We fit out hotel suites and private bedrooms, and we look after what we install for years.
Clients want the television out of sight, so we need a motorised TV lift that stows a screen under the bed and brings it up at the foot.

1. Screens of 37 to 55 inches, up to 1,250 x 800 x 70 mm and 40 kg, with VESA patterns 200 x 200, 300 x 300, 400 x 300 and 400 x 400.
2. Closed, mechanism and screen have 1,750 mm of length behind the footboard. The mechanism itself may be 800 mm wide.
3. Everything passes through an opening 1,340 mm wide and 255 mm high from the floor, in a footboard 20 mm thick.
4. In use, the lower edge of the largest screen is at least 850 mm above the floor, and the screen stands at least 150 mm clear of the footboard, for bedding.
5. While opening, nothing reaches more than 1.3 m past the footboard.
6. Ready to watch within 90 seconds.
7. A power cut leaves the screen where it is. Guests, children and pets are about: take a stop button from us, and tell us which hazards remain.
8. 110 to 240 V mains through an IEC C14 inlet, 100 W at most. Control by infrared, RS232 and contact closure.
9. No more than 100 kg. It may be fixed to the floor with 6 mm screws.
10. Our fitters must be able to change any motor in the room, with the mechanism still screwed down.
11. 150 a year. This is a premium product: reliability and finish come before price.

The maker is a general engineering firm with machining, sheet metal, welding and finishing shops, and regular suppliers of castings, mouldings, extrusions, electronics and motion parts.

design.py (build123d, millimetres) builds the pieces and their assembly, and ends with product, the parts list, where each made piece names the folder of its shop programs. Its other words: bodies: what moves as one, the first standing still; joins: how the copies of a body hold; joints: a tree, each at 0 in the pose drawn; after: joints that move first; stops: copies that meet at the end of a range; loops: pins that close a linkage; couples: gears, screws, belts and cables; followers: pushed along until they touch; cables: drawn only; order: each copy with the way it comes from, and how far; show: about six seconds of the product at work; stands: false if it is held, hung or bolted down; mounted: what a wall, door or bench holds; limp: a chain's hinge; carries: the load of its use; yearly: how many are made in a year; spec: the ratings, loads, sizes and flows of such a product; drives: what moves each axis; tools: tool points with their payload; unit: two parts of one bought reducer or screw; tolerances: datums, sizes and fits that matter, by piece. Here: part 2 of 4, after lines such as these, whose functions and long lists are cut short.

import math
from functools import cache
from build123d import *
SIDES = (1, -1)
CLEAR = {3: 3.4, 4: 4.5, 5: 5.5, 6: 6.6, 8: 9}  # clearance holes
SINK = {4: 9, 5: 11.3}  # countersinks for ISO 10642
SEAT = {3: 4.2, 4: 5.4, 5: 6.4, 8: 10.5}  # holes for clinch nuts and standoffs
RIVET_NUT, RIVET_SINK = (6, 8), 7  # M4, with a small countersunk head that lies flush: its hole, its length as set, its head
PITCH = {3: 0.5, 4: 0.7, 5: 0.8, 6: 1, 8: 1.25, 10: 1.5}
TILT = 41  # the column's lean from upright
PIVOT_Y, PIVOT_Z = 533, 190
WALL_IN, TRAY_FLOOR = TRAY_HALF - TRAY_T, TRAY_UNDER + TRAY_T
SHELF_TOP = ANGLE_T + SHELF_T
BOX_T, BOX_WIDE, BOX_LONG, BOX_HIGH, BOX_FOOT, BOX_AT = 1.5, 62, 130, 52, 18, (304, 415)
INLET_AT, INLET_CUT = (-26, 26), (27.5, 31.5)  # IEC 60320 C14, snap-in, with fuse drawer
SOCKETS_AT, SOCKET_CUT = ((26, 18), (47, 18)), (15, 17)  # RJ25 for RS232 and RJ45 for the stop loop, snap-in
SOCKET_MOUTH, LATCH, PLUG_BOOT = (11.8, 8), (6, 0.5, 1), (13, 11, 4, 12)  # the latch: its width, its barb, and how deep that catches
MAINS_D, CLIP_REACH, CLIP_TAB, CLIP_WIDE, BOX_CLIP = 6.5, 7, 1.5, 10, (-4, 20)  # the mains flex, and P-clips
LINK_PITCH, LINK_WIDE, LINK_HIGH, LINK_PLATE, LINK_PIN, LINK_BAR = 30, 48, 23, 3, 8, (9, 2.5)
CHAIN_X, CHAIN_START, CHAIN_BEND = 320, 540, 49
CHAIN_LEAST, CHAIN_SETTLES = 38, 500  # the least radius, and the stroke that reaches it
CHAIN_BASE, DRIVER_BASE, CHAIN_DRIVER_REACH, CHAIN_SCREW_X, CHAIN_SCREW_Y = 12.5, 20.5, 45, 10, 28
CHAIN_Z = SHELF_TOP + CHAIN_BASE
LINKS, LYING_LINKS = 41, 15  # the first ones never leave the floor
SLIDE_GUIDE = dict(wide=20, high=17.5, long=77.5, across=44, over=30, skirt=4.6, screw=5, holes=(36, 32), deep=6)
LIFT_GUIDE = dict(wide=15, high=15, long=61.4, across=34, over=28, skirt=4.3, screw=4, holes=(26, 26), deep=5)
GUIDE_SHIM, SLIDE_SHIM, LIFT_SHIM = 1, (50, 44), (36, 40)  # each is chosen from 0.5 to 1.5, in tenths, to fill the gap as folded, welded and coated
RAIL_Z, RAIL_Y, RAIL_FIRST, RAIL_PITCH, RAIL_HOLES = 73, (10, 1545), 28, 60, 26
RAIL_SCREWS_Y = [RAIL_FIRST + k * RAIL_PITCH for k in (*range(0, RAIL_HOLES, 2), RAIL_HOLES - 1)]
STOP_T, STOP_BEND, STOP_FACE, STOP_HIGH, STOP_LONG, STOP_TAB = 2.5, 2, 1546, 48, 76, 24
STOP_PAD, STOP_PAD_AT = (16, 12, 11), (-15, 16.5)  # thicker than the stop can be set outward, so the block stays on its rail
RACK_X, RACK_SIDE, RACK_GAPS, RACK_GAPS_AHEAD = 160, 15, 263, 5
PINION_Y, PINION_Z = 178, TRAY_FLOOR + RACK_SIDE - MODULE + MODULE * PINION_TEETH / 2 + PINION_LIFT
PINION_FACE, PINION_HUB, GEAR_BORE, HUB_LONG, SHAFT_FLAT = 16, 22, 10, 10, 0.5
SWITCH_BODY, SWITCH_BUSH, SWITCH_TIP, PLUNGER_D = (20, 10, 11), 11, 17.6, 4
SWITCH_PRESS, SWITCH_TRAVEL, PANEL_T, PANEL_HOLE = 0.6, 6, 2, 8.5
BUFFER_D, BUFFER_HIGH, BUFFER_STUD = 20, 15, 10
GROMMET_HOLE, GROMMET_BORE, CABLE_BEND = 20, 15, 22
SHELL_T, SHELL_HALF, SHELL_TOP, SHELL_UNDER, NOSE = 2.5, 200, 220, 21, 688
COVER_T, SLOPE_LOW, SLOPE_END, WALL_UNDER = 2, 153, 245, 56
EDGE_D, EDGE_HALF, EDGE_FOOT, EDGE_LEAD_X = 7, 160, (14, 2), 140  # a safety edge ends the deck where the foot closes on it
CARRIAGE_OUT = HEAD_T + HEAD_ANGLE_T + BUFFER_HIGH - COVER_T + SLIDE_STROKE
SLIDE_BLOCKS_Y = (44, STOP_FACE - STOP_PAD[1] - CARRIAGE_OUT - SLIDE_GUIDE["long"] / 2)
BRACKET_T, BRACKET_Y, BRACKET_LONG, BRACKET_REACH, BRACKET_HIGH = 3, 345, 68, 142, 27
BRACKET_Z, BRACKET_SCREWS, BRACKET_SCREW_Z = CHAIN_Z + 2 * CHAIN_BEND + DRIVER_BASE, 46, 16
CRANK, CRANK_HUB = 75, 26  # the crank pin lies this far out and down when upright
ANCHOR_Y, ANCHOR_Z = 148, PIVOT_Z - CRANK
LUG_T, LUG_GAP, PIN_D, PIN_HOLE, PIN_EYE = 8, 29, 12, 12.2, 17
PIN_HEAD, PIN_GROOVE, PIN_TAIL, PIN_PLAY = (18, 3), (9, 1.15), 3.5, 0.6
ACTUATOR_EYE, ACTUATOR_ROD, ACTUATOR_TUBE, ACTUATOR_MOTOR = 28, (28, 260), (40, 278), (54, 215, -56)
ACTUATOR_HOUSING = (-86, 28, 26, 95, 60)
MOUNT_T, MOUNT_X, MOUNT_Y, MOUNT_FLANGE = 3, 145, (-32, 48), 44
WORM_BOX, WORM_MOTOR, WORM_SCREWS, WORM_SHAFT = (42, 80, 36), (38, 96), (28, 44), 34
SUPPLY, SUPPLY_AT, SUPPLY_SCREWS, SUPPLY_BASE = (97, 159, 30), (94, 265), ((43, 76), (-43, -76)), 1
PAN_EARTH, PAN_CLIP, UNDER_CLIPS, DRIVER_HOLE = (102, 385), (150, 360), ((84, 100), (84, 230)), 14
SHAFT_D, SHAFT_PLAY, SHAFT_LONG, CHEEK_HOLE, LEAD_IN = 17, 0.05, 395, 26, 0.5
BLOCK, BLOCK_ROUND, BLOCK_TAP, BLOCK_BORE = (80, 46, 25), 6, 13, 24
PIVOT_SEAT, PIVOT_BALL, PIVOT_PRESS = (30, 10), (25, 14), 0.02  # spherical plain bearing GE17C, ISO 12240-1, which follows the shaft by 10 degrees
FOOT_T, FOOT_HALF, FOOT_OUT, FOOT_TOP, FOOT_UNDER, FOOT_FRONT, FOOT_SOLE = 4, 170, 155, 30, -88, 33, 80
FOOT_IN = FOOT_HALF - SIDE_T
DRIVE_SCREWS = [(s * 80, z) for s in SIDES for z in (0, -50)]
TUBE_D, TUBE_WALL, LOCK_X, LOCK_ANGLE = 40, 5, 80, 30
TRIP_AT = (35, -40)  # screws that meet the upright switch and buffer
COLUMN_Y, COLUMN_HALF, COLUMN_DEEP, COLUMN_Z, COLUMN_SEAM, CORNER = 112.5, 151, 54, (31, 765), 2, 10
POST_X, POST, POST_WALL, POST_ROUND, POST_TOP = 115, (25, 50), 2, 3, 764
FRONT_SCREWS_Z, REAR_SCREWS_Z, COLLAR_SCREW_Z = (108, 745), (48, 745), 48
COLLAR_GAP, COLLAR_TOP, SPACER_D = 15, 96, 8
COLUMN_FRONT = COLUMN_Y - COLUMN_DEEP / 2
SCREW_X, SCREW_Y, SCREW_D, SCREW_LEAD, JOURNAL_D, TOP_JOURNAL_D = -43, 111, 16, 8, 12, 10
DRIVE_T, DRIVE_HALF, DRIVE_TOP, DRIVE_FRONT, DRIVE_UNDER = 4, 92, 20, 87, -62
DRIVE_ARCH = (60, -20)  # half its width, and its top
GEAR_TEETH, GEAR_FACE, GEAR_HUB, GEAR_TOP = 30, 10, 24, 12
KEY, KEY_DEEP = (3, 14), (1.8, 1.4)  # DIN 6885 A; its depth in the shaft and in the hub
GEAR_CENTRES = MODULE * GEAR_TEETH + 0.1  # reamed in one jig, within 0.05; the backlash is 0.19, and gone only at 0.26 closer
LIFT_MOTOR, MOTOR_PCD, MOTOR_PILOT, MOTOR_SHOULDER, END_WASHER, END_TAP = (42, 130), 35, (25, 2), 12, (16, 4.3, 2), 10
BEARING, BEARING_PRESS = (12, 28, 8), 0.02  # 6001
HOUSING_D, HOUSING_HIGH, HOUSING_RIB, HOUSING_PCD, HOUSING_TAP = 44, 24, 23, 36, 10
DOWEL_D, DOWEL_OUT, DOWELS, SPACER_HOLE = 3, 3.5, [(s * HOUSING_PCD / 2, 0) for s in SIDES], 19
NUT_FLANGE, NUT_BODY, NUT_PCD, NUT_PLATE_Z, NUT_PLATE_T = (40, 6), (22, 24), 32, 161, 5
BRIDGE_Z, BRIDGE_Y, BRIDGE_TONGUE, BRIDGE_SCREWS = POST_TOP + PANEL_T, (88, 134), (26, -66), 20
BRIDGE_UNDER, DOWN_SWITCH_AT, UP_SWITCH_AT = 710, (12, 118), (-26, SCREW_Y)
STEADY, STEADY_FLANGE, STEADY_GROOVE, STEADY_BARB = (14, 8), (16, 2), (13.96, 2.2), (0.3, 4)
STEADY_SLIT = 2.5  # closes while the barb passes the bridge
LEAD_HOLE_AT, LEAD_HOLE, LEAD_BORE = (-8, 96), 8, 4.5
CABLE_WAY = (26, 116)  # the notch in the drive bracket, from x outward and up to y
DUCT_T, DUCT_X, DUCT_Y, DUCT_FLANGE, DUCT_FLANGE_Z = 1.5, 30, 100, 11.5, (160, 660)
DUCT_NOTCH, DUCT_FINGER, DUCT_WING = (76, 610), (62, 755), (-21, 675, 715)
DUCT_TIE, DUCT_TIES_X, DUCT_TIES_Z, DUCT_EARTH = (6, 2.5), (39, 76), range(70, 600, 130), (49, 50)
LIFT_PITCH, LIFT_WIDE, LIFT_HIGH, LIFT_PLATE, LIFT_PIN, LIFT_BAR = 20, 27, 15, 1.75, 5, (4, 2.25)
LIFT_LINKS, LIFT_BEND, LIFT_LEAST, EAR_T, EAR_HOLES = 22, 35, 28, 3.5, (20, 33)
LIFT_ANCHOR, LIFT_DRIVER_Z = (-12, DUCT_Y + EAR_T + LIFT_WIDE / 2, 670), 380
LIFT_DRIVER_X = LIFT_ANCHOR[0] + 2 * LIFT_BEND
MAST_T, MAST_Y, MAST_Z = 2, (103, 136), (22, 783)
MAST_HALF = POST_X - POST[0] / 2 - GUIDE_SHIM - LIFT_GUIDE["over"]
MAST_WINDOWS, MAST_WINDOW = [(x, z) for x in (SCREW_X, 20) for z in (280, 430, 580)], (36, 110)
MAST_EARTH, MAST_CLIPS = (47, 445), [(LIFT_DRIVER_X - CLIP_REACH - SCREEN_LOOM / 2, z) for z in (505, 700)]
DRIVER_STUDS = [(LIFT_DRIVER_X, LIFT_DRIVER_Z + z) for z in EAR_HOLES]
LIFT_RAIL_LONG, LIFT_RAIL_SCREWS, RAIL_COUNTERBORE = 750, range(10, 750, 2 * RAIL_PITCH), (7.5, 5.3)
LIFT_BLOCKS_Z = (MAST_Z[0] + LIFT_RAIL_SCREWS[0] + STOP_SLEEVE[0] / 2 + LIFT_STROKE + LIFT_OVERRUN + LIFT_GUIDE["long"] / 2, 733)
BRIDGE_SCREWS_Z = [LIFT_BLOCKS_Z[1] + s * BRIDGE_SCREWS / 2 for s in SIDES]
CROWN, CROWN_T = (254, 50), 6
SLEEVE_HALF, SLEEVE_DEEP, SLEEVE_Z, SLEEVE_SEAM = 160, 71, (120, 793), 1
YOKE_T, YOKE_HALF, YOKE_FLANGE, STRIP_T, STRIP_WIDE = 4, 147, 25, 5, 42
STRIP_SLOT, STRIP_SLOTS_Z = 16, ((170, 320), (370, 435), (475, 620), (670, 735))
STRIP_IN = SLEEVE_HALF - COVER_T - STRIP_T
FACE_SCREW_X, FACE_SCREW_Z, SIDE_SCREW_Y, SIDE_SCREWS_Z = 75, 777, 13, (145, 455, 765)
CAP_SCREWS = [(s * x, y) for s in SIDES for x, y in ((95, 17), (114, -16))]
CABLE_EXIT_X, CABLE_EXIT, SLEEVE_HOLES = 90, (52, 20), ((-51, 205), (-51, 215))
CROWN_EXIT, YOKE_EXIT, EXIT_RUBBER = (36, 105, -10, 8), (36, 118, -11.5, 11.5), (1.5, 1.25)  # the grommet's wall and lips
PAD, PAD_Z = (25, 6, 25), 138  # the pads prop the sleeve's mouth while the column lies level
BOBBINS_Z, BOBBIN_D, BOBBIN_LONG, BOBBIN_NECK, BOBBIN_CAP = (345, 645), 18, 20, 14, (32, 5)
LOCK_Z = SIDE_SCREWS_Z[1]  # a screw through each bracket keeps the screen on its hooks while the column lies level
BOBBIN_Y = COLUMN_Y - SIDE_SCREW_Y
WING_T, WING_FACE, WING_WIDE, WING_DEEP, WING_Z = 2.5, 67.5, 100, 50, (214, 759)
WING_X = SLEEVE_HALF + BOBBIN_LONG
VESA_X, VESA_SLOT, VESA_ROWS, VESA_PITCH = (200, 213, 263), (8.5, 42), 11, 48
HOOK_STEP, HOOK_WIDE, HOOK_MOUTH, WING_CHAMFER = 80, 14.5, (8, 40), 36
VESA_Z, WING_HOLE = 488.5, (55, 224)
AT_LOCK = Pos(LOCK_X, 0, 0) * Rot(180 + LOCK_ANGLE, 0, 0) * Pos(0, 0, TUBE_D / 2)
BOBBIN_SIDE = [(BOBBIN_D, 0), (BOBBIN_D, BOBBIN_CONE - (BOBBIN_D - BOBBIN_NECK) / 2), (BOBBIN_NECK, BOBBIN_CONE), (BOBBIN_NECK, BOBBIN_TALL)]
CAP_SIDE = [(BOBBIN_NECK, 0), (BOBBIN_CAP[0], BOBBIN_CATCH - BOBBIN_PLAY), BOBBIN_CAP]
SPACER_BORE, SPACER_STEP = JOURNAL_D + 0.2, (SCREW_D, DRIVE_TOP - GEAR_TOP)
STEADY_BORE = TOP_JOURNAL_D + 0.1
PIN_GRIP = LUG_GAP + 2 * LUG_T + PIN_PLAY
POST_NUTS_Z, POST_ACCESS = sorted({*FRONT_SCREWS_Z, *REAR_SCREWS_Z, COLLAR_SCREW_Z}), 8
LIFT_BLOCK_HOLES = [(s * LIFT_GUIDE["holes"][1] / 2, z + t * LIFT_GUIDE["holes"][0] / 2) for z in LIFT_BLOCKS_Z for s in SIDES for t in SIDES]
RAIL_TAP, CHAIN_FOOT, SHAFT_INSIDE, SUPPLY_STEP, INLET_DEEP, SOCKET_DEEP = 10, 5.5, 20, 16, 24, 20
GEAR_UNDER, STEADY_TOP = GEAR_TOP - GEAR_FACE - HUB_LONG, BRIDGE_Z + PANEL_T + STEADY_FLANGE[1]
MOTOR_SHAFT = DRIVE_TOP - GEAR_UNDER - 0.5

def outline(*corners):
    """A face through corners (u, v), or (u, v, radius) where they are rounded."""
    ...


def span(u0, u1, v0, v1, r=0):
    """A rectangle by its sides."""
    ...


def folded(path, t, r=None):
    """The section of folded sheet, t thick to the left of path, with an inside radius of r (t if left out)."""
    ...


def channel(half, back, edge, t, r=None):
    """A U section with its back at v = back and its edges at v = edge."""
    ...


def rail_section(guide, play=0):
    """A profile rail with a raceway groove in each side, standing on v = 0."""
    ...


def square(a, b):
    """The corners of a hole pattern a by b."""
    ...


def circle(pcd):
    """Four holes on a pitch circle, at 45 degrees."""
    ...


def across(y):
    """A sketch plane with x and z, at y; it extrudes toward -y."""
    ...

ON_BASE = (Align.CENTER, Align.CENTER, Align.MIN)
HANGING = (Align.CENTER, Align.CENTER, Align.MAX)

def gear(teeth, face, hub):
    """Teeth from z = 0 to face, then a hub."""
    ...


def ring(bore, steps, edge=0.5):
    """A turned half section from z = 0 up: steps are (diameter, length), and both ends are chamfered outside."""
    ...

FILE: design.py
def make_torque_tube():
    with BuildPart() as tube:
        with BuildSketch(Plane.YZ):
            Circle(TUBE_D / 2)
            Circle(TUBE_D / 2 - TUBE_WALL, mode=Mode.SUBTRACT)
        extrude(amount=FOOT_IN, both=True)
        with Locations(AT_LOCK):
            Hole(5 / 2, 2 * TUBE_WALL)
    return tube.part


def make_crank():
    with BuildPart() as crank:
        with BuildSketch(Plane.YZ):
            reach = math.hypot(CRANK, CRANK)
            lean = math.acos((CRANK_HUB - PIN_EYE) / reach)
            flanks = [(math.cos(s * lean - math.pi / 4), math.sin(s * lean - math.pi / 4)) for s in SIDES]
            add(outline(*[(CRANK_HUB * u, CRANK_HUB * v) for u, v in flanks], *[(CRANK + PIN_EYE * u, PIN_EYE * v - CRANK) for u, v in flanks[::-1]]))
            Circle(CRANK_HUB)
            Circle(TUBE_D / 2 + 0.15, mode=Mode.SUBTRACT)
            with Locations((CRANK, -CRANK)):
                Circle(PIN_EYE)
                Circle(PIN_HOLE / 2, mode=Mode.SUBTRACT)
            with Locations(TRIP_AT):  # the trip screws are driven through here
                Circle(DRIVER_HOLE / 2, mode=Mode.SUBTRACT)
        extrude(amount=LUG_T / 2, both=True)
    return crank.part


def make_post():
    """Its outer wall faces +x. Both narrow faces are drilled for rivet nuts, so that one piece serves both sides."""
    with BuildPart() as post:
        with BuildSketch(Plane.XY.offset(FOOT_UNDER + FOOT_T)):
            RectangleRounded(*POST, POST_ROUND)
            RectangleRounded(POST[0] - 2 * POST_WALL, POST[1] - 2 * POST_WALL, POST_ROUND - POST_WALL, mode=Mode.SUBTRACT)
        extrude(amount=POST_TOP - FOOT_UNDER - FOOT_T)
        with BuildSketch(Plane.YZ):
            with Locations(LIFT_BLOCK_HOLES):
                Circle(CLEAR[4] / 2)
        extrude(amount=-POST[0], mode=Mode.SUBTRACT)
        with BuildSketch(Plane.YZ):
            with Locations(LIFT_BLOCK_HOLES):  # the block screws go in through these
                Circle(POST_ACCESS / 2)
        extrude(amount=POST[0], mode=Mode.SUBTRACT)
        faces = [(Plane.YZ.offset(POST[0] / 2), BRIDGE_SCREWS_Z), *((Rot(0, 0, turn) * Location(across(-POST[1] / 2)), POST_NUTS_Z) for turn in (0, 180))]
        for face, rows in faces:
            with Locations([face * Pos(0, z) for z in rows]):
                CounterSinkHole(RIVET_NUT[0] / 2, RIVET_SINK / 2, 2 * POST_WALL, 90)
    return post.part


def make_lift_shim():
    """One lies between each ball block and its post, and one under each leg of the bridge."""
    with BuildPart() as shim:
        with BuildSketch():
            RectangleRounded(*LIFT_SHIM, 3)
            with Locations(square(*LIFT_GUIDE["holes"]) + [(0, s * BRIDGE_SCREWS / 2) for s in SIDES]):
                Circle(CLEAR[4] / 2, mode=Mode.SUBTRACT)
        extrude(amount=GUIDE_SHIM)
    return shim.part


def make_cable_duct():
    """A wall between the fixed cables, which are tied to it, and the mast. Its wing carries the lift's chain."""
    left, post, (notch_x, notch_z), (finger_x, finger_z), (wing_x, wing_under, wing_top) = DUCT_X + 2 * DUCT_T, POST_X - POST[0] / 2, DUCT_NOTCH, DUCT_FINGER, DUCT_WING
    with BuildPart() as duct:
        with BuildSketch(across(DUCT_Y)):
            add(outline((left, COLUMN_Z[0]), (post, COLUMN_Z[0]), (post, notch_z), (notch_x, notch_z, 5), (notch_x, finger_z, 5), (finger_x, finger_z, 5), (finger_x, wing_top, 5),
                        (wing_x, wing_top, 5), (wing_x, wing_under, 5), (left, wing_under, 5)))
            with Locations([(x, z) for x in DUCT_TIES_X for z in DUCT_TIES_Z]):
                SlotOverall(*DUCT_TIE, rotation=90, mode=Mode.SUBTRACT)
            with Locations([(LIFT_ANCHOR[0], LIFT_ANCHOR[2] + z) for z in EAR_HOLES]):
                Circle(CLEAR[4] / 2, mode=Mode.SUBTRACT)
            with Locations(DUCT_EARTH):
                Circle(4 / 2, mode=Mode.SUBTRACT)
        extrude(amount=DUCT_T)
        flange = folded([(left + 2, DUCT_Y), (DUCT_X, DUCT_Y), (DUCT_X, DUCT_Y - DUCT_FLANGE)], DUCT_T)
        extrude(Plane.XY.offset(DUCT_FLANGE_Z[0]) * flange, amount=DUCT_FLANGE_Z[1] - DUCT_FLANGE_Z[0])
    return duct.part


def make_drive_bracket():
    back = FOOT_OUT - FOOT_T
    with BuildPart() as bracket:
        extrude(Plane.YZ * folded([(back, DRIVE_UNDER), (back, DRIVE_TOP), (DRIVE_FRONT, DRIVE_TOP)], DRIVE_T), amount=DRIVE_HALF, both=True)
        with BuildSketch():
            with Locations((SCREW_X, SCREW_Y)):
                Circle(SPACER_HOLE / 2)
                with Locations(circle(HOUSING_PCD)):
                    Circle(CLEAR[4] / 2)
                with Locations(DOWELS):
                    Circle(DOWEL_D / 2)
            with Locations((SCREW_X + GEAR_CENTRES, SCREW_Y)):
                Circle(MOTOR_PILOT[0] / 2)
                with Locations(circle(MOTOR_PCD)):
                    Circle(CLEAR[4] / 2)
            add(span(CABLE_WAY[0], 2 * DRIVE_HALF, 0, CABLE_WAY[1], 8))
        extrude(amount=DRIVE_TOP, mode=Mode.SUBTRACT)
        with BuildSketch(across(back)):
            add(span(-DRIVE_ARCH[0], DRIVE_ARCH[0], 2 * DRIVE_UNDER, DRIVE_ARCH[1], 8))
            with Locations(DRIVE_SCREWS):
                Circle(SEAT[8] / 2)
        extrude(amount=DRIVE_T, mode=Mode.SUBTRACT)
    return bracket.part


def make_bearing_housing():
    """A 6001 bearing goes into each end, against the rib. Two dowels place it on the bracket."""
    with BuildPart() as housing:
        revolve(ring(HOUSING_RIB, [(HOUSING_D, HOUSING_HIGH)]), Axis.Z)
        with Locations((0, 0, 0), (0, 0, HOUSING_HIGH)):
            Hole((BEARING[1] - BEARING_PRESS) / 2, BEARING[2])
        chamfer([e for e in housing.edges().filter_by(GeomType.CIRCLE) if abs(e.radius - BEARING[1] / 2) < 0.1 and not 1 < e.center().Z < HOUSING_HIGH - 1], 0.5)
        with Locations(circle(HOUSING_PCD)):
            Hole(4 / 2, HOUSING_TAP)
            Hole((4 - PITCH[4]) / 2)
        with Locations(DOWELS):
            Hole(DOWEL_D / 2)
    return housing.part


def make_lift_gear():
    """The brake holds the screen through these two, so each is keyed, and clamped against a shoulder from its shaft's end."""
    with BuildPart() as wheel:
        add(gear(GEAR_TEETH, GEAR_FACE, GEAR_HUB))
        extrude(span(0, GEAR_BORE / 2 + KEY_DEEP[1], -KEY[0] / 2, KEY[0] / 2), amount=GEAR_FACE + HUB_LONG, mode=Mode.SUBTRACT)
    return wheel.part


def make_gear_spacer():
    """One stands between the bearings, one under them; the screw's nut clamps the stack."""
    with BuildPart() as spacer:
        revolve(ring(SPACER_BORE, [SPACER_STEP], 0.3), Axis.Z)
    return spacer.part


def make_bridge():
    """Ties the posts together; its tongue reaches into the mast with the screw's steady and both switches, and leaves the chain a way past."""
    with BuildPart() as bridge:
        section = channel(POST_X + POST[0] / 2 + GUIDE_SHIM + PANEL_T, BRIDGE_Z + PANEL_T, BRIDGE_UNDER, PANEL_T)
        extrude(across(BRIDGE_Y[1]) * section, amount=BRIDGE_Y[1] - BRIDGE_Y[0])
        with BuildSketch(Plane.XY.offset(BRIDGE_Z)):
            slot = MAST_HALF + LIFT_GUIDE["high"] + 9
            add([span(x, s * slot, MAST_Y[0] - 2, MAST_Y[1] + 9, 2) for s, x in zip(SIDES, BRIDGE_TONGUE)])
            add(span(-MAST_HALF, MAST_HALF, MAST_Y[1] - MAST_T - 3, MAST_Y[1]))
            with Locations((SCREW_X, SCREW_Y)):
                Circle(STEADY[0] / 2)
            with Locations([DOWN_SWITCH_AT, UP_SWITCH_AT] + [(s * POST_X, COLUMN_Y) for s in SIDES]):
                Circle(PANEL_HOLE / 2)
            with Locations(LEAD_HOLE_AT):
                Circle(LEAD_HOLE / 2)
        extrude(amount=PANEL_T, mode=Mode.SUBTRACT)
        with BuildSketch(Plane.YZ):
            with Locations([(COLUMN_Y, z) for z in BRIDGE_SCREWS_Z]):
                Circle(CLEAR[4] / 2)
            with Locations([(COLUMN_Y + y, z) for y, z in LIFT_BLOCK_HOLES if z > BRIDGE_UNDER]):
                Circle(POST_ACCESS / 2)
        extrude(amount=COLUMN_HALF, both=True, mode=Mode.SUBTRACT)
    return bridge.part


def make_steady_bush():
    """Slit, so that it snaps into the bridge, which then lies in the groove between flange and barb. The screw's journal keeps it open."""
    (flange, thick), (seat, groove), (barb, cone) = STEADY_FLANGE, STEADY_GROOVE, STEADY_BARB
    r, long = STEADY[0] / 2, thick + STEADY[1]
    with BuildPart() as bush:
        side = [(flange / 2, 0), (flange / 2, thick), (seat / 2, thick), (seat / 2, thick + groove), (r + barb, thick + groove), (r + barb, long - cone), (r - barb, long)]
        revolve(Plane.XZ * outline((STEADY_BORE / 2, 0), *side, (STEADY_BORE / 2, long)), Axis.Z)
        extrude(span(0, flange, -STEADY_SLIT / 2, STEADY_SLIT / 2), amount=long, mode=Mode.SUBTRACT)
    return bush.part


def column_cover(screws_z):
    """Half of the inner column, about its middle plane, with its face toward -y."""
    with BuildPart() as cover:
        extrude(Plane.XY.offset(COLUMN_Z[0]) * channel(COLUMN_HALF, -COLUMN_DEEP / 2, -COLUMN_SEAM / 2, COVER_T, CORNER - COVER_T), amount=COLUMN_Z[1] - COLUMN_Z[0])
        with BuildSketch(Plane.XZ):
            with Locations([(s * POST_X, z) for s in SIDES for z in screws_z]):
                Circle(CLEAR[4] / 2)
        extrude(amount=COLUMN_DEEP, mode=Mode.SUBTRACT)
    return cover.part


def make_column_front():
    return column_cover(POST_NUTS_Z)


def make_column_rear():
    return column_cover(REAR_SCREWS_Z)


def make_collar():
    """Hides the window that the lift drive goes in by."""
    face, half = COLUMN_FRONT - COLLAR_GAP - COVER_T, COLUMN_HALF + COVER_T + 0.5
    with BuildPart() as collar:
        section = channel(half, face, COLUMN_Y - COLUMN_SEAM / 2, COVER_T, CORNER - COVER_T)
        extrude(Plane.XY.offset(COLUMN_Z[0]) * section, amount=COLLAR_TOP - 2 * COVER_T - COLUMN_Z[0])
        lid = folded([(COLUMN_FRONT - 0.5, COLLAR_TOP), (face, COLLAR_TOP), (face, COLLAR_TOP - 10)], COVER_T)
        extrude(Plane.YZ * lid, amount=half - CORNER - 1, both=True)
        with Locations(across(face)):
            with Locations([(s * POST_X, COLLAR_SCREW_Z) for s in SIDES]):
                Hole(CLEAR[4] / 2, COVER_T)
    return collar.part


# Mast and sleeve

def make_mast():
    with BuildPart() as mast:
        extrude(Plane.XY.offset(MAST_Z[0]) * channel(MAST_HALF, MAST_Y[1], MAST_Y[0], MAST_T), amount=MAST_Z[1] - MAST_Z[0])
        with BuildSketch(across(MAST_Y[1])):
            with Locations(MAST_WINDOWS):
                RectangleRounded(*MAST_WINDOW, 12)
            with Locations(MAST_EARTH, *MAST_CLIPS, *DRIVER_STUDS):
                Circle(4 / 2)
        extrude(amount=MAST_T, mode=Mode.SUBTRACT)
        with BuildSketch(Plane.YZ):
            with Locations([(COLUMN_Y, MAST_Z[0] + z) for z in LIFT_RAIL_SCREWS]):
                Circle(CLEAR[4] / 2)
        extrude(amount=MAST_HALF, both=True, mode=Mode.SUBTRACT)
    return mast.part


def make_nut_plate():
    """In the mast's left corner, about the screw's axis."""
    r, left, back = NUT_FLANGE[0] / 2, MAST_T - MAST_HALF - SCREW_X, MAST_Y[1] - MAST_T - SCREW_Y
    with BuildPart() as plate:
        with BuildSketch():
            add(outline((r, -r, 3), (r, back), (left + 3, back), (left, back - 3), (left, MAST_Y[0] - SCREW_Y), (-r, -r)))
            Circle(SCREW_D / 2 + 1, mode=Mode.SUBTRACT)
            with Locations(circle(NUT_PCD)):
                Circle(CLEAR[4] / 2, mode=Mode.SUBTRACT)
        extrude(amount=NUT_PLATE_T)
    return plate.part


def make_mast_crown():
    with BuildPart() as crown:
        with BuildSketch():
            RectangleRounded(*CROWN, 4)
            with Locations(CAP_SCREWS):
                Circle(6 / 2, mode=Mode.SUBTRACT)
            add(span(*CROWN_EXIT, 9), mode=Mode.SUBTRACT)
        extrude(amount=CROWN_T)
    return crown.part


def make_yoke():
    """The sleeve's head; z = 0 is its top."""
    with BuildPart() as yoke:
        extrude(Plane.YZ * channel(SLEEVE_DEEP / 2 - COVER_T, 0, -YOKE_FLANGE, YOKE_T), amount=YOKE_HALF, both=True)
        extrude(span(-STRIP_IN, STRIP_IN, -STRIP_WIDE / 2, STRIP_WIDE / 2), amount=-YOKE_T)
        with BuildSketch():
            with Locations(CAP_SCREWS):
                Circle(CLEAR[6] / 2)
            add(span(*YOKE_EXIT, YOKE_EXIT[3]))
        extrude(amount=-YOKE_T, mode=Mode.SUBTRACT)
        with BuildSketch(Plane.XZ):
            with Locations([(s * FACE_SCREW_X, FACE_SCREW_Z - SLEEVE_Z[1]) for s in SIDES]):
                Circle(4 / 2)
        extrude(amount=SLEEVE_DEEP, both=True, mode=Mode.SUBTRACT)
    return yoke.part


def make_side_strip():
    """Hangs from the yoke inside the sleeve's seam, and carries both covers and two bobbins."""
    with BuildPart() as strip:
        with BuildSketch(Plane.YZ):
            add(span(-STRIP_WIDE / 2, STRIP_WIDE / 2, SLEEVE_Z[0] + 5, SLEEVE_Z[1]))
            with Locations([(s * SIDE_SCREW_Y, z) for s in SIDES for z in SIDE_SCREWS_Z]):
                Circle(4 / 2, mode=Mode.SUBTRACT)
            with Locations([(BOBBIN_Y - COLUMN_Y, z) for z in BOBBINS_Z]):
                Circle(5 / 2, mode=Mode.SUBTRACT)
            add([span(-STRIP_SLOT / 2, STRIP_SLOT / 2, *ends, STRIP_SLOT / 2) for ends in STRIP_SLOTS_Z], mode=Mode.SUBTRACT)
        extrude(amount=STRIP_T / 2, both=True)
    return strip.part


def sleeve_cover(bobbins_z, holes):
    """Half of the sleeve, about its middle plane, with its face toward -y."""
    with BuildPart() as cover:
        extrude(Plane.XY.offset(SLEEVE_Z[0]) * channel(SLEEVE_HALF, -SLEEVE_DEEP / 2, -SLEEVE_SEAM / 2, COVER_T, CORNER - COVER_T), amount=SLEEVE_Z[1] - SLEEVE_Z[0])
        with BuildSketch(Plane.XZ):
            with Locations([(s * FACE_SCREW_X, FACE_SCREW_Z) for s in SIDES]):
                Circle(CLEAR[4] / 2)
            for at in holes:
                with Locations(at):
                    Circle(CLEAR[3] / 2)
        extrude(amount=SLEEVE_DEEP, mode=Mode.SUBTRACT)
        with BuildSketch(Plane.YZ):
            with Locations([(-SIDE_SCREW_Y, z) for z in SIDE_SCREWS_Z]):
                Circle(CLEAR[4] / 2)
            for z in bobbins_z:
                with Locations((BOBBIN_Y - COLUMN_Y, z)):
                    Circle(CLEAR[5] / 2)
        extrude(amount=SLEEVE_HALF, both=True, mode=Mode.SUBTRACT)
    return cover.part


def make_sleeve_front():
    return sleeve_cover(BOBBINS_Z, SLEEVE_HOLES)


def make_sleeve_rear():
    return sleeve_cover((), ())


def make_top_cap():
    with BuildPart() as cap:
        with BuildSketch():
            RectangleRounded(2 * SLEEVE_HALF, SLEEVE_DEEP, CORNER)
            with Locations(CAP_SCREWS):
                Circle(CLEAR[6] / 2, mode=Mode.SUBTRACT)
            with Locations((CABLE_EXIT_X, 0)):
                SlotOverall(*CABLE_EXIT, mode=Mode.SUBTRACT)
        extrude(amount=COVER_T)
    return cap.part


def coned(bore, side):
    """A turned half section through the points (diameter, z) of its side."""
    return Plane.XZ * outline((bore / 2, 0), *[(d / 2, z) for d, z in side], (bore / 2, side[-1][1]))


def make_bobbin():
    """Its neck is long enough to take the hook wherever the cap lets it come down."""
    with BuildPart() as bobbin:
        revolve(coned(CLEAR[5], BOBBIN_SIDE), Axis.Z)
        chamfer(bobbin.faces().sort_by(Axis.Z)[0].outer_wire().edges(), 0.3)
    return bobbin.part


def make_bobbin_cap():
    with BuildPart() as cap:
        revolve(coned(0, CAP_SIDE), Axis.Z)
        chamfer(cap.edges().group_by(Axis.Z)[-1], 0.5)
        with Locations((0, 0, BOBBIN_CAP[1])):
            CounterSinkHole(CLEAR[5] / 2, SINK[5] / 2, BOBBIN_CAP[1], 90)
    return cap.part


def make_screen_bracket_right():
    """x = 0 is the web's inner face, y = 0 the face that the screen lies on. It hangs at two heights."""
    seat, r = BOBBIN_Y - WING_FACE, HOOK_WIDE / 2
    with BuildPart() as bracket:
        extrude(Plane.XY.offset(WING_Z[0]) * folded([(0, WING_DEEP), (0, 0), (WING_WIDE, 0)], WING_T), amount=WING_Z[1] - WING_Z[0])
        fillet(bracket.edges().filter_by(Axis.Y).group_by(Axis.X)[-1], 5)
        with BuildSketch(Plane.XZ):
            for x in VESA_X:
                with Locations((x - WING_X, VESA_Z)):
                    with GridLocations(0, VESA_PITCH, 1, VESA_ROWS):
                        SlotOverall(VESA_SLOT[1], VESA_SLOT[0], rotation=90)
            with Locations(WING_HOLE):
                Circle(CLEAR[5] / 2)
        extrude(amount=-WING_T, mode=Mode.SUBTRACT)
        with BuildSketch(Plane.YZ):
            add(outline((WING_DEEP - WING_CHAMFER, WING_Z[1]), (WING_DEEP, WING_Z[1]), (WING_DEEP, WING_Z[1] - WING_CHAMFER)))
            for z in (*BOBBINS_Z, *(z - HOOK_STEP for z in BOBBINS_Z)):
                mouth = [(WING_DEEP, z - HOOK_MOUTH[1]), (seat - r, z - 14, 8)] if z - HOOK_STEP > WING_Z[0] else [(WING_DEEP, WING_Z[0]), (seat - r, WING_Z[0])]
                add(outline((seat - r, z + r, r), (seat + r, z + r, r), (seat + r, z - 6, 2), (WING_DEEP, z - HOOK_MOUTH[0]), *mouth))
            with Locations((seat, LOCK_Z), (seat, LOCK_Z - HOOK_STEP)):
                Circle(CLEAR[4] / 2)
        extrude(amount=WING_T, mode=Mode.SUBTRACT)
    return bracket.part


def make_screen_bracket_left():
    with BuildPart() as bracket:
        add(make_screen_bracket_right())
        mirror(about=Plane.YZ, mode=Mode.REPLACE)
    return bracket.part


# Bought units

def make_slide_rail():
    """Size 20 profile rail, tapped M6 from behind."""
    with BuildPart() as rail:
        extrude(across(RAIL_Y[1]) * rail_section(SLIDE_GUIDE), amount=RAIL_Y[1] - RAIL_Y[0])
        with Locations([(0, y) for y in RAIL_SCREWS_Y]):
            Hole(6 / 2, RAIL_TAP)
    return rail.part


def make_lift_rail():
    """Size 15 profile rail, counterbored for M4."""
    with BuildPart() as rail:
        extrude(across(LIFT_RAIL_LONG) * rail_section(LIFT_GUIDE), amount=LIFT_RAIL_LONG)
        with Locations([(0, y, LIFT_GUIDE["high"]) for y in LIFT_RAIL_SCREWS]):
            CounterBoreHole(CLEAR[4] / 2, RAIL_COUNTERBORE[0] / 2, RAIL_COUNTERBORE[1], LIFT_GUIDE["high"])
    return rail.part


def ball_block(guide):
    """A steel body between two end seals, drawn about its rail's base."""
    half, seal = guide["across"] / 2, 0.17 * guide["long"]
    with BuildPart() as block:
        extrude(Plane.XZ * span(-half, half, guide["skirt"], guide["over"]), amount=guide["long"] / 2 - seal, both=True)
        extrude(Plane.XZ * span(0.5 - half, half - 0.5, guide["skirt"], guide["over"] - 0.5), amount=guide["long"] / 2, both=True)
        extrude(Plane.XZ * rail_section(guide, 0.04), amount=guide["long"], both=True, mode=Mode.SUBTRACT)
        with Locations([(x, y, guide["over"]) for x, y in square(*guide["holes"][::-1])]):
            Hole(guide["screw"] / 2, guide["deep"] + 1)
    return block.part


def chain_link(pitch, wide, high, plate, pin, bar):
    """Pivots on the link before it at y = 0, and carries the pins for the next; the chain curls toward +z."""
    r, outer, inner = high / 2, wide / 2, wide / 2 - 2 * plate
    with BuildPart() as link:
        with BuildSketch(Plane.YZ.offset(outer - plate + 0.2)):
            add(outline((-r, -r, r), (pitch - r - 0.5, -r), (pitch - r - 0.5, r), (-r, r, r)))
            Circle(pin / 2 + 0.1, mode=Mode.SUBTRACT)
        extrude(amount=plate - 0.2)
        extrude(Plane.YZ.offset(inner) * span(r + 0.5, pitch - r - 0.5, -r, r), amount=2 * plate)
        extrude(Plane.YZ.offset(inner) * outline((r + 0.5, -r), (pitch + r, -r, r), (pitch + r, r, r), (r + 0.5, r)), amount=plate)
        with Locations((inner, pitch, 0)):
            Cylinder(pin / 2, 2 * plate - 0.5, rotation=(0, 90, 0), align=ON_BASE)
        mirror(about=Plane.YZ)
        with Locations([(0, r + 0.5 + bar[0] / 2, s * (r - bar[1] / 2)) for s in SIDES]):
            Box(2 * inner, *bar)
    return link.part


def make_chain_link():
    return chain_link(LINK_PITCH, LINK_WIDE, LINK_HIGH, LINK_PLATE, LINK_PIN, LINK_BAR)


def make_lift_link():
    return chain_link(LIFT_PITCH, LIFT_WIDE, LIFT_HIGH, LIFT_PLATE, LIFT_PIN, LIFT_BAR)


def chain_end(screws_y, hole, base):
    """Half a link on a foot with two screw holes; its pivot is at y = 0. The fixed end's foot lies toward -y."""
    way, r = math.copysign(1, screws_y), LINK_HIGH / 2
    with BuildPart() as end:
        with Locations((0, min(way, 0) * LINK_PITCH, 0)):
            add(make_chain_link())
        extrude(span(-LINK_WIDE, LINK_WIDE, way * LINK_PITCH / 2, way * 2 * LINK_PITCH), amount=LINK_HIGH, both=True, mode=Mode.SUBTRACT)
        extrude(Plane.XY.offset(-base) * span(-LINK_WIDE / 2, LINK_WIDE / 2, way * (r + 3), screws_y + way * 8), amount=CHAIN_FOOT)
        extrude(Plane.XY.offset(-base) * span(-LINK_WIDE / 2, LINK_WIDE / 2, way * (r + 1.5), way * (r + 7)), amount=base - CHAIN_BASE + CHAIN_FOOT)
        with Locations([(s * CHAIN_SCREW_X, screws_y, -base) for s in SIDES]):
            Hole(hole / 2, CHAIN_FOOT)
    return end.part


def make_chain_anchor():
    return chain_end(-CHAIN_SCREW_Y, CLEAR[4], CHAIN_BASE)


def make_chain_driver():
    return chain_end(CHAIN_DRIVER_REACH, 4, DRIVER_BASE)


def lift_chain_end(way, hole):
    """Half a link with an ear at one side; its pivot is at y = 0. The fixed end's ear lies toward -y and +x."""
    r = LIFT_HIGH / 2
    with BuildPart() as end:
        with Locations((0, min(way, 0) * LIFT_PITCH, 0)):
            add(make_lift_link())
        extrude(span(-LIFT_WIDE, LIFT_WIDE, way * (LIFT_PITCH - r - 0.5), way * 2 * LIFT_PITCH), amount=LIFT_HIGH, both=True, mode=Mode.SUBTRACT)
        with BuildSketch(Plane.YZ.offset(-way * LIFT_WIDE / 2)):
            add(span(way * (r + 0.5), way * (EAR_HOLES[1] + 7), -r, r))
            with Locations([(way * y, 0) for y in EAR_HOLES]):
                Circle(hole / 2, mode=Mode.SUBTRACT)
        extrude(amount=-way * EAR_T)
    return end.part


def make_slide_motor():
    """Worm gearmotor with Hall encoder. Its face is z = 0, its output on the z axis, its motor toward +y."""
    with BuildPart() as motor:
        extrude(span(-WORM_BOX[0] / 2, WORM_BOX[0] / 2, MOUNT_Y[0] + 2, MOUNT_Y[0] + 2 + WORM_BOX[1], 5), amount=-WORM_BOX[2])
        with Locations((0, MOUNT_Y[0] + WORM_BOX[1], -WORM_MOTOR[0] / 2 - 1)):
            Cylinder(WORM_MOTOR[0] / 2, WORM_MOTOR[1] - 14, rotation=(-90, 0, 0), align=ON_BASE)
            Cylinder(WORM_MOTOR[0] / 2 - 3, WORM_MOTOR[1], rotation=(-90, 0, 0), align=ON_BASE)
        Hole(GEAR_BORE / 2 + 0.02, SHAFT_INSIDE)
        with Locations(square(*WORM_SCREWS)):
            Hole(4 / 2, 8)
    return motor.part


def make_slide_motor_shaft():
    with BuildPart() as shaft:
        with Locations((0, 0, -SHAFT_INSIDE + 0.1)):
            Cylinder(GEAR_BORE / 2 - 0.01, WORM_SHAFT + SHAFT_INSIDE - 0.1, align=ON_BASE)
        chamfer(shaft.edges().group_by(Axis.Z)[-1], 0.5)
        extrude(Plane.XY.offset(6) * span(GEAR_BORE / 2 - SHAFT_FLAT, GEAR_BORE, -GEAR_BORE, GEAR_BORE), amount=WORM_SHAFT, mode=Mode.SUBTRACT)
    return shaft.part

def keyseat(z):
    """The floor of a key's seat in a gear's shaft, with its middle at z."""
    return Plane.YZ.offset(GEAR_BORE / 2 - KEY_DEEP[0]) * span(-KEY[0] / 2, KEY[0] / 2, z - KEY[1] / 2, z + KEY[1] / 2, KEY[0] / 2)


def make_gear_key():
    with BuildPart() as key:
        extrude(keyseat((GEAR_FACE + HUB_LONG) / 2), amount=KEY[0])
    return key.part


def make_lift_motor_shaft():
    """A shoulder, a keyseat and an M4 end thread, DIN 332 D; it ends short of the hub, so that the washer clamps the gear."""
    seat, shoulder = GEAR_BORE - 0.02, DRIVE_TOP - GEAR_TOP
    with BuildPart() as shaft:
        steps = [(seat, 0.1 - SHAFT_INSIDE, MOTOR_PILOT[1] + 0.2), (MOTOR_SHOULDER, MOTOR_PILOT[1] + 0.2, shoulder), (seat, shoulder, MOTOR_SHAFT)]
        revolve(Plane.XZ * outline((0, steps[0][1]), *[(d / 2, z) for d, *ends in steps for z in ends], (0, MOTOR_SHAFT)), Axis.Z)
        chamfer(shaft.edges().group_by(Axis.Z)[-1], 0.5)
        extrude(keyseat(shoulder + (GEAR_FACE + HUB_LONG) / 2), amount=KEY[0], mode=Mode.SUBTRACT)
        with Locations((0, 0, MOTOR_SHAFT)):
            Hole(4 / 2, END_TAP)
    return shaft.part


def make_lift_motor():
    """Planetary gearbox, motor, brake and Hall encoder in line behind the face at z = 0."""
    r, long, pilot = LIFT_MOTOR[0] / 2, LIFT_MOTOR[1], MOTOR_PILOT[0] / 2 - 0.015
    with BuildPart() as motor:
        side = [(pilot - LEAD_IN, MOTOR_PILOT[1]), (pilot, MOTOR_PILOT[1] - LEAD_IN), (pilot, 0), (r, 0), (r, -38), (r - 1, -38), (r - 1, -100), (r, -100), (r, 10 - long), (r - 4, 10 - long), (r - 4, -long)]
        revolve(Plane.XZ * outline((0, MOTOR_PILOT[1]), *side, (0, -long)), Axis.Z)
        Hole(GEAR_BORE / 2 + 0.02, SHAFT_INSIDE)
        with Locations(circle(MOTOR_PCD)):
            Hole(4 / 2, 8)
    return motor.part


def clevis_eye(way):
    """An actuator's eye on the x axis, with its neck toward way * y."""
    r = ACTUATOR_EYE / 2
    with BuildSketch(Plane.YZ) as eye:
        add(outline((-way * r, -r, r), (way * 2 * r, -r), (way * 2 * r, r), (-way * r, r, r)))
        Circle(PIN_D / 2 + 0.05, mode=Mode.SUBTRACT)
    return eye.sketch


def make_actuator_case():
    """Worm housing, motor and outer tube, about the rear pin; it pushes toward +y."""
    x0, x1, y0, y1, high = ACTUATOR_HOUSING
    with BuildPart() as case:
        extrude(clevis_eye(1), amount=ACTUATOR_EYE / 2, both=True)
        extrude(across(y1) * span(x0, x1, -high / 2, high / 2, 22), amount=y1 - y0)
        with BuildSketch(across(y1)):
            Circle(ACTUATOR_TUBE[0] / 2)
        extrude(amount=y1 - ACTUATOR_TUBE[1])
        with BuildSketch(across(y1)):
            with Locations((ACTUATOR_MOTOR[2], 0)):
                Circle(ACTUATOR_MOTOR[0] / 2)
        extrude(amount=y1 - ACTUATOR_MOTOR[1])
        with Locations(across(ACTUATOR_TUBE[1])):
            Hole(ACTUATOR_ROD[0] / 2 + 0.05, ACTUATOR_TUBE[1] - y0 - 10)
    return case.part


def make_actuator_rod():
    with BuildPart() as rod:
        extrude(clevis_eye(-1), amount=ACTUATOR_EYE / 2, both=True)
        with BuildSketch(across(-ACTUATOR_EYE)):
            Circle(ACTUATOR_ROD[0] / 2)
        extrude(amount=ACTUATOR_ROD[1] - ACTUATOR_EYE)
    return rod.part


def make_lead_screw():
    """Tr16 x 8, ISO 2904, with four starts, so that the bearing seat lies within its core. Its ends are machined: M10 x 1, gear seat with keyseat, bearing seat, top journal."""
    with BuildPart() as screw:
        steps = [(10, GEAR_UNDER - 7, GEAR_UNDER), (GEAR_BORE - 0.02, GEAR_UNDER, GEAR_TOP + 0.5), (JOURNAL_D + BEARING_PRESS / 2, GEAR_TOP + 0.5, DRIVE_TOP + HOUSING_HIGH),
                 (SCREW_D, DRIVE_TOP + HOUSING_HIGH, STEADY_TOP - 13), (TOP_JOURNAL_D, STEADY_TOP - 13, STEADY_TOP)]
        revolve(Plane.XZ * outline((0, steps[0][1]), *[(d / 2, z) for d, *ends in steps for z in ends], (0, STEADY_TOP)), Axis.Z)
        extrude(keyseat((GEAR_UNDER + GEAR_TOP) / 2), amount=KEY[0], mode=Mode.SUBTRACT)
    return screw.part


def make_lead_nut():
    with BuildPart() as nut:
        revolve(ring(SCREW_D + 0.1, [NUT_FLANGE, NUT_BODY]), Axis.Z)
        with Locations(circle(NUT_PCD)):
            Hole(4 / 2, NUT_FLANGE[1])
    return nut.part


def make_supply():
    """Closed 24 V supply; its terminals are on the step at +y, and two corners are open down to the base for its screws."""
    wide, long, high = SUPPLY
    with BuildPart() as supply:
        side = outline((-long / 2, 0), (long / 2, 0), (long / 2, SUPPLY_STEP), (long / 2 - 16, SUPPLY_STEP), (long / 2 - 16, high), (-long / 2, high))
        extrude(Plane.YZ * side, amount=wide / 2, both=True)
        with Locations([(x, y, SUPPLY_BASE) for x, y in SUPPLY_SCREWS]):
            Box(12, 10, high, align=ON_BASE, mode=Mode.SUBTRACT)
            Hole(CLEAR[3] / 2, SUPPLY_BASE)
    return supply.part


def cable_clip(d):
    """P-clip, about its screw; what it holds runs along y."""
    r = d / 2 + 1
    with BuildPart() as clip:
        with BuildSketch(Plane.XZ):
            add(span(-CLIP_REACH - d / 2, CLIP_WIDE / 2, 0, CLIP_TAB))
            with Locations((-CLIP_REACH - d / 2, r)):
                Circle(r)
                Circle(d / 2, mode=Mode.SUBTRACT)
        extrude(amount=CLIP_WIDE / 2, both=True)
        Hole(CLEAR[4] / 2)
    return clip.part


def make_safety_edge():
    """A hollow rubber bead with a contact strip in it, on a foot that sticks under the deck. Its origin is at the deck's end, on top."""
    with BuildPart() as edge:
        with BuildSketch(Plane.YZ):
            add(span(-EDGE_FOOT[0], -EDGE_D / 2, -SHELL_T - EDGE_FOOT[1], -SHELL_T))
            with Locations((-EDGE_D / 2, -EDGE_D / 2)):
                Circle(EDGE_D / 2)
                Circle(EDGE_D / 2 - 1.2, mode=Mode.SUBTRACT)
        extrude(amount=EDGE_HALF, both=True)
    return edge.part


def make_switch_body():
    """Plunger limit switch with an M8 x 1 bush; z = 0 is its shoulder."""
    with BuildPart() as body:
        Box(*SWITCH_BODY, align=HANGING)
        Cylinder(8 / 2, SWITCH_BUSH, align=ON_BASE)
        with Locations((0, 0, SWITCH_BUSH)):
            Hole(PLUNGER_D / 2 + 0.05, SWITCH_BUSH + SWITCH_TRAVEL)
    return body.part


def make_switch_plunger():
    with BuildPart() as plunger:
        Cylinder(PLUNGER_D / 2, SWITCH_TIP, align=ON_BASE)
        chamfer(plunger.edges().group_by(Axis.Z)[-1], 0.5)
    return plunger.part


def make_buffer():
    with BuildPart() as buffer:
        Cylinder(BUFFER_D / 2, BUFFER_HIGH, align=ON_BASE)
        fillet(buffer.edges().group_by(Axis.Z)[-1], 2)
        Cylinder(8 / 2, BUFFER_STUD, align=HANGING)
    return buffer.part


def grommet(sheet, hole=GROMMET_HOLE, bore=GROMMET_BORE):
    """Its groove runs from z = 0 down through the sheet."""
    with BuildPart() as part:
        revolve(Pos(0, 0, -sheet - 1.5) * ring(bore, [(hole + (hole - bore) / 2, 1.5), (hole, sheet), (2 * hole - bore - 1, 2)], (hole - bore) / 5), Axis.Z)
    return part.part


def make_cap_grommet():
    """Its groove runs from z = 0 up through the cap."""
    wall, lip = EXIT_RUBBER
    with BuildPart() as part:
        for z, high, out in ((-1.5, 1.5, lip), (0, COVER_T, 0), (COVER_T, 1.5, lip)):
            with BuildSketch(Plane.XY.offset(z)):
                SlotOverall(*(size + 2 * out for size in CABLE_EXIT))
                SlotOverall(*(size - 2 * wall for size in CABLE_EXIT), mode=Mode.SUBTRACT)
            extrude(amount=high)
    return part.part


def snap_in(cut, deep, mouth):
    """A panel socket: bezel on z = 0, body behind the box's wall, and a spring leaf with a barb on two sides."""
    w, h = cut[0] / 2 - 0.1, cut[1] / 2 - 0.1
    with BuildPart() as socket:
        extrude(span(-w - 1.7, w + 1.7, -h - 1.7, h + 1.7, 1.5), amount=2)
        extrude(span(-w, w, 2.5 - h, h - 2.5), amount=-deep)
        leaf = outline((h, 0), (h, -BOX_T - 0.05), (h + 0.6, -BOX_T - 0.05), (h, -7), (h - 1, -7), (h - 1, 0))
        mirror(extrude(Plane.YZ * leaf, amount=w / 2, both=True), about=Plane.XZ)
        extrude(Plane.XY.offset(2) * mouth, amount=4 - deep, mode=Mode.SUBTRACT)
    return socket.part


def make_inlet():
    return snap_in(INLET_CUT, INLET_DEEP, outline((-12, -4), (12, -4), (12, 6), (7, 11), (-7, 11), (-12, 6)))


def make_socket():
    (w, h), (wide, barb, deep) = SOCKET_MOUTH, LATCH
    with BuildPart() as socket:
        add(snap_in(SOCKET_CUT, SOCKET_DEEP, span(-w / 2, w / 2, -h / 2, h / 2)))
        extrude(Plane.XY.offset(-deep) * span(-wide / 2 - 0.1, wide / 2 + 0.1, 0, h / 2 + barb + 0.1), amount=-6, mode=Mode.SUBTRACT)
    return socket.part


def make_link_plug():
    """Closes the stop loop where no stop button is fitted. z = 0 is the box's wall."""
    w, h, nose, (wide, barb, deep) = SOCKET_MOUTH[0] / 2 - 0.1, SOCKET_MOUTH[1] / 2 - 0.1, 6.1 - SOCKET_DEEP, LATCH
    with BuildPart() as link:
        extrude(Plane.XY.offset(nose) * span(-w, w, -h, h - 2.5), amount=PLUG_BOOT[2] - nose)
        latch = outline((0, nose), (h, nose), (h, -deep - 4), (h + barb, -deep - 0.05), (h, -deep - 0.05), (h, PLUG_BOOT[2] - 0.5), (h - 1, PLUG_BOOT[2] - 0.5), (h - 1, nose + 2), (0, nose + 2))
        extrude(Plane.YZ * latch, amount=wide / 2, both=True)
        extrude(Plane.XY.offset(PLUG_BOOT[2]) * span(-PLUG_BOOT[0] / 2, PLUG_BOOT[0] / 2, -PLUG_BOOT[1] / 2, PLUG_BOOT[1] / 2, 2), amount=PLUG_BOOT[3] - PLUG_BOOT[2])
    return link.part


def make_jack():
    """z = 0 is its shoulder, behind the wall."""
    with BuildPart() as jack:
        Cylinder(8 / 2, SOCKET_DEEP - BOX_T, align=HANGING)
        Cylinder(6 / 2, 5, align=ON_BASE)
        with Locations((0, 0, 5)):
            Hole(3.6 / 2, 15)
    return jack.part


def make_glide_pad():
    with BuildPart() as pad:
        Box(*PAD)
    return pad.part


def make_stop_pad():
    with BuildPart() as pad:
        Box(*STOP_PAD, align=(Align.CENTER, Align.MAX, Align.CENTER))
    return pad.part


def make_pivot_outer_ring():
    with BuildPart() as outer:
        Cylinder(PIVOT_SEAT[0] / 2, PIVOT_SEAT[1])
        chamfer(outer.edges().filter_by(GeomType.CIRCLE), 0.3)
        Sphere(PIVOT_BALL[0] / 2 + 0.02, mode=Mode.SUBTRACT)
    return outer.part


def make_pivot_inner_ring():
    with BuildPart() as inner:
        Sphere(PIVOT_BALL[0] / 2)
        Cylinder(PIVOT_BALL[0], PIVOT_BALL[1], mode=Mode.INTERSECT)
        Hole(SHAFT_D / 2)
        chamfer([e for e in inner.edges().filter_by(GeomType.CIRCLE) if abs(e.radius - SHAFT_D / 2) < 0.01], 0.3)
    return inner.part


def tube(outside, bore, long):
    with BuildPart() as part:
        Cylinder(outside / 2, long, align=ON_BASE)
        Hole(bore / 2)
    return part.part


# Standard parts

BUTTON = {3: (5.7, 1.65, 2), 4: (7.6, 2.2, 2.5), 5: (9.5, 2.75, 3), 6: (10.5, 3.3, 4), 8: (14, 4.4, 5)}  # head, its height, key
CAP_HEAD = {4: (7, 4, 3), 5: (8.5, 5, 4), 6: (10, 6, 5), 8: (13, 8, 6)}
COUNTERSUNK = {4: (8.96, 2.48, 2.5), 5: (11.2, 3.1, 3)}
CLINCH = {3: (6.3, 1.5), 4: (7.9, 2), 5: (8.7, 2), 8: (12.7, 5.5)}  # body and its height
LOCK_WASHER, HEX_HEAD = 0.8, {8: (13, 5.3)}
NUT = {("ISO4032", 4): (7, 3.2), ("ISO4032", 8): (13, 6.8), ("ISO4035", 6): (10, 3), ("ISO4035", 8): (13, 4), ("ISO4035", 10): (16, 5),
       ("ISO10511", 4): (7, 3.2, 5), ("ISO10511", 5): (8, 4.7, 6.2), ("ISO10511", 6): (10, 5.2, 7)}  # flats, height, and over the nylon ring


@cache
def standard(name):
    kind, size = name.split()
    d, long = (*map(float, size.lstrip("M").split("x")), 0)[:2]
    r = d / 2
    with BuildPart() as part:
        if (kind, d) in NUT:
            flats, high, *over = NUT[kind, d]
            with BuildSketch():
                RegularPolygon(flats / 2, 6, major_radius=False)
                Circle(r, mode=Mode.SUBTRACT)
            extrude(amount=high)
            if over:
                add(tube(0.94 * flats, d, *over))
        elif kind == "CLINCH":
            body, high = CLINCH[d]
            revolve(Plane.XZ * outline((r, -0.9), (SEAT[d] / 2, -0.9), (SEAT[d] / 2, 0), (body / 2, 0), (body / 2, high), (r, high)), Axis.Z)
        elif kind == "RIVNUT":  # the collar that it forms behind the wall is left out
            hole, long = RIVET_NUT
            revolve(Plane.XZ * outline((r, -long), (hole / 2, -long), (hole / 2, (hole - RIVET_SINK) / 2), (RIVET_SINK / 2, 0), (r, 0)), Axis.Z)
        elif kind == "ISO4017":
            with BuildSketch():
                RegularPolygon(HEX_HEAD[d][0] / 2, 6, major_radius=False)
            extrude(amount=HEX_HEAD[d][1])
            Cylinder(r, long, align=HANGING)
        elif kind == "ISO2338":
            revolve(ring(0, [(d, long)], 0.3), Axis.Z)
        elif kind == "DIN6798":
            add(tube(2 * d, d + 0.3, LOCK_WASHER))
        elif kind == "STANDOFF":
            add(tube(SEAT[d], d, long))
        elif kind == "STUD":
            Cylinder(r, long, align=ON_BASE)
        elif kind == "DIN6799":
            add(tube(18.5, d, 1.1))
            extrude(outline((0, 0), (12, -9), (12, 9)), amount=1.1, mode=Mode.SUBTRACT)
        else:
            head, high, key = {"ISO7380": BUTTON, "ISO4762": CAP_HEAD, "ISO10642": COUNTERSUNK, "ISO4026": {d: (d, 0, r)}}[kind][d]
            top = [(r, 0), (head / 2, 0), (head / 2, 0.3 * high), (0.38 * head, 0.72 * high), (0.22 * head, high), (0, high)] if kind == "ISO7380" else \
                  [(r, 0), (head / 2, 0), (head / 2, high, 0.1 * d), (0, high)] if kind == "ISO4762" else \
                  [(r, -high), (head / 2, 0), (0, 0)] if kind == "ISO10642" else [(r, 0), (0, 0)]
            revolve(Plane.XZ * outline((0, -long), (r - 0.4, -long), (r, 0.4 - long), *top), Axis.Z)
            with BuildSketch(Plane.XY.offset(top[-1][1])):
                RegularPolygon(key / 2, 6, major_radius=False)
            extrude(amount=-0.35 * d, mode=Mode.SUBTRACT)
    return part.part


# Where the bodies stand

def facing(at, z, y=None):
    """A place at a point, with its z axis, and its y axis if that matters, along the given ways."""
    return Location(Plane(at, x_dir=Vector(y).cross(Vector(z)) if y else None, z_dir=z))


def chain_pins(pitch, links, r, end):
    """The pins (u, v) of a chain that runs from the origin along u, turns toward v on a radius r, and comes back straight to end."""
    def track(s):
        turn = min(max((s - loop) / r, 0), whole)
        on = s - loop - turn * r
        return loop + r * math.sin(turn) + on * math.cos(turn), r * (1 - math.cos(turn)) + on * math.sin(turn)

    loop = (pitch * links - math.pi * r + end[0]) / 2
    for _ in range(8):
        whole = math.atan2(end[1] - r, end[0] - loop) + math.asin(r / math.dist(end, (loop, r)))
        s, pins = 0, [(0, 0)]
        for _ in range(links):
            s += pitch
            for _ in range(5):
                s += pitch - math.dist(track(s), pins[-1])
            pins.append(track(s))
        loop += (end[0] - pins[-1][0]) / 2
    return pins


def slide_pins(slide):
    r = CHAIN_BEND - (CHAIN_BEND - CHAIN_LEAST) * min(-slide / CHAIN_SETTLES, 1)
    return chain_pins(LINK_PITCH, LINKS, r, (DRIVER_PIN[0] + slide - CHAIN_START, DRIVER_PIN[1] - CHAIN_Z))


def lift_pins(lift):
    return chain_pins(LIFT_PITCH, LIFT_LINKS, LIFT_BEND, (LIFT_ANCHOR[2] - LIFT_DRIVER_Z - lift, 2 * LIFT_BEND))


def headings(pins):
    return [math.degrees(math.atan2(round(b[1] - a[1], 4) + 0.0, b[0] - a[0])) for a, b in zip(pins, pins[1:])]


def bends(pins):
    """How far each link is turned on the one before it."""
    ways = headings(pins)
    return [b - a for a, b in zip([0] + ways, ways)]


def along_chain(anchor, pins):
    return [anchor * Pos(0, *pin) * Rot(way, 0, 0) for pin, way in zip(pins, headings(pins))]


def crank_pin(tilt):
    """The actuator's length and its angle above level, with the column leaning so far."""
    pin = (Pos(0, PIVOT_Y - ANCHOR_Y, PIVOT_Z - ANCHOR_Z) * Rot(-tilt, 0, 0) * Pos(0, CRANK, -CRANK)).position
    return pin.length, math.degrees(math.atan2(pin.Z, pin.Y))


X, Y, Z = Vector(1, 0, 0), Vector(0, 1, 0), Vector(0, 0, 1)
FRAME = Location()
CARRIAGE = Pos(0, CARRIAGE_OUT, 0)
ARM = CARRIAGE * Pos(0, PIVOT_Y, PIVOT_Z) * Rot(-TILT, 0, 0)
ACTUATOR_LONG, ACTUATOR_ANGLE = crank_pin(TILT)
ACTUATOR = CARRIAGE * Pos(0, ANCHOR_Y, ANCHOR_Z) * Rot(ACTUATOR_ANGLE, 0, 0)
BOX = Pos(*BOX_AT, SHELF_TOP)
PANEL = BOX * Location(Plane.YZ.offset(BOX_WIDE / 2))
SLIDE_MOTOR = CARRIAGE * facing((MOUNT_X, PINION_Y, PINION_Z), X, Y)
PINION = SLIDE_MOTOR * Pos(0, 0, RACK_X - PINION_FACE / 2 - MOUNT_X) * Rot(0, 0, -90)
SCREW = ARM * Pos(SCREW_X, SCREW_Y, 0)
LIFT_MOTOR_AT = SCREW * Pos(GEAR_CENTRES, 0, DRIVE_TOP) * Rot(180, 0, 0)
GEARS = [SCREW * Pos(0, 0, GEAR_TOP) * Rot(180, 0, 0), SCREW * Pos(GEAR_CENTRES, 0, GEAR_TOP) * Rot(180, 0, 180 / GEAR_TEETH)]
COLUMN = ARM * Pos(0, COLUMN_Y, 0)
HALF_TURN = Rot(0, 0, 180)
CHEEKS = [CARRIAGE * facing((s * SHELL_HALF, PIVOT_Y, PIVOT_Z), X * -s, Z) for s in SIDES]  # z points inward
SLIDE_RAILS = [facing((s * WALL_IN, 0, RAIL_Z), X * -s, Y) for s in SIDES]
SLIDE_BLOCKS = [rail * Pos(0, CARRIAGE_OUT + y, 0) for rail in SLIDE_RAILS for y in SLIDE_BLOCKS_Y]
END_STOPS = [Pos(s * WALL_IN, STOP_FACE, RAIL_Z) * Rot(0, 90 - 90 * s, 0) for s in SIDES]
PIVOT_BEARINGS = [cheek * Pos(0, 0, SHELL_T + BLOCK[2] - PIVOT_SEAT[1] / 2) for cheek in CHEEKS]
LIFT_RAILS = [COLUMN * facing((s * MAST_HALF, 0, MAST_Z[0]), X * s, Z) for s in SIDES]
LIFT_BLOCKS = [rail * Pos(0, z - MAST_Z[0], 0) for rail in LIFT_RAILS for z in LIFT_BLOCKS_Z]
LIFT_SHIMS = [*(block * Pos(0, 0, LIFT_GUIDE["over"]) for block in LIFT_BLOCKS), *(COLUMN * facing((s * (POST_X + POST[0] / 2), 0, LIFT_BLOCKS_Z[1]), X * s, Z) for s in SIDES)]
LOCKS = [COLUMN * facing((s * SLEEVE_HALF, -SIDE_SCREW_Y, LOCK_Z), X * s) for s in SIDES]
BOBBINS = [ARM * facing((s * SLEEVE_HALF, BOBBIN_Y, z), X * s) for s in SIDES for z in BOBBINS_Z]
CLEVIS_PINS = [place * facing((PIN_GRIP / 2 + PIN_HEAD[1], 0, 0), -X) for place in (ACTUATOR, ARM * Pos(0, CRANK, -CRANK))]
DRIVER_PIN = (CARRIAGE_OUT + BRACKET_Y + CHAIN_DRIVER_REACH, BRACKET_Z - DRIVER_BASE)
CHAIN_ANCHORS = [Pos(s * CHAIN_X, CHAIN_START, CHAIN_Z) for s in SIDES]
CHAIN_LINKS = [link for anchor in CHAIN_ANCHORS for link in along_chain(anchor, slide_pins(0))]
LIFT_CHAIN = ARM * facing(LIFT_ANCHOR, X, -Z)
LIFT_CHAIN_LINKS = along_chain(LIFT_CHAIN, lift_pins(0))
LIFT_DRIVER = ARM * facing((LIFT_DRIVER_X, LIFT_ANCHOR[1], LIFT_DRIVER_Z), -X, Z)
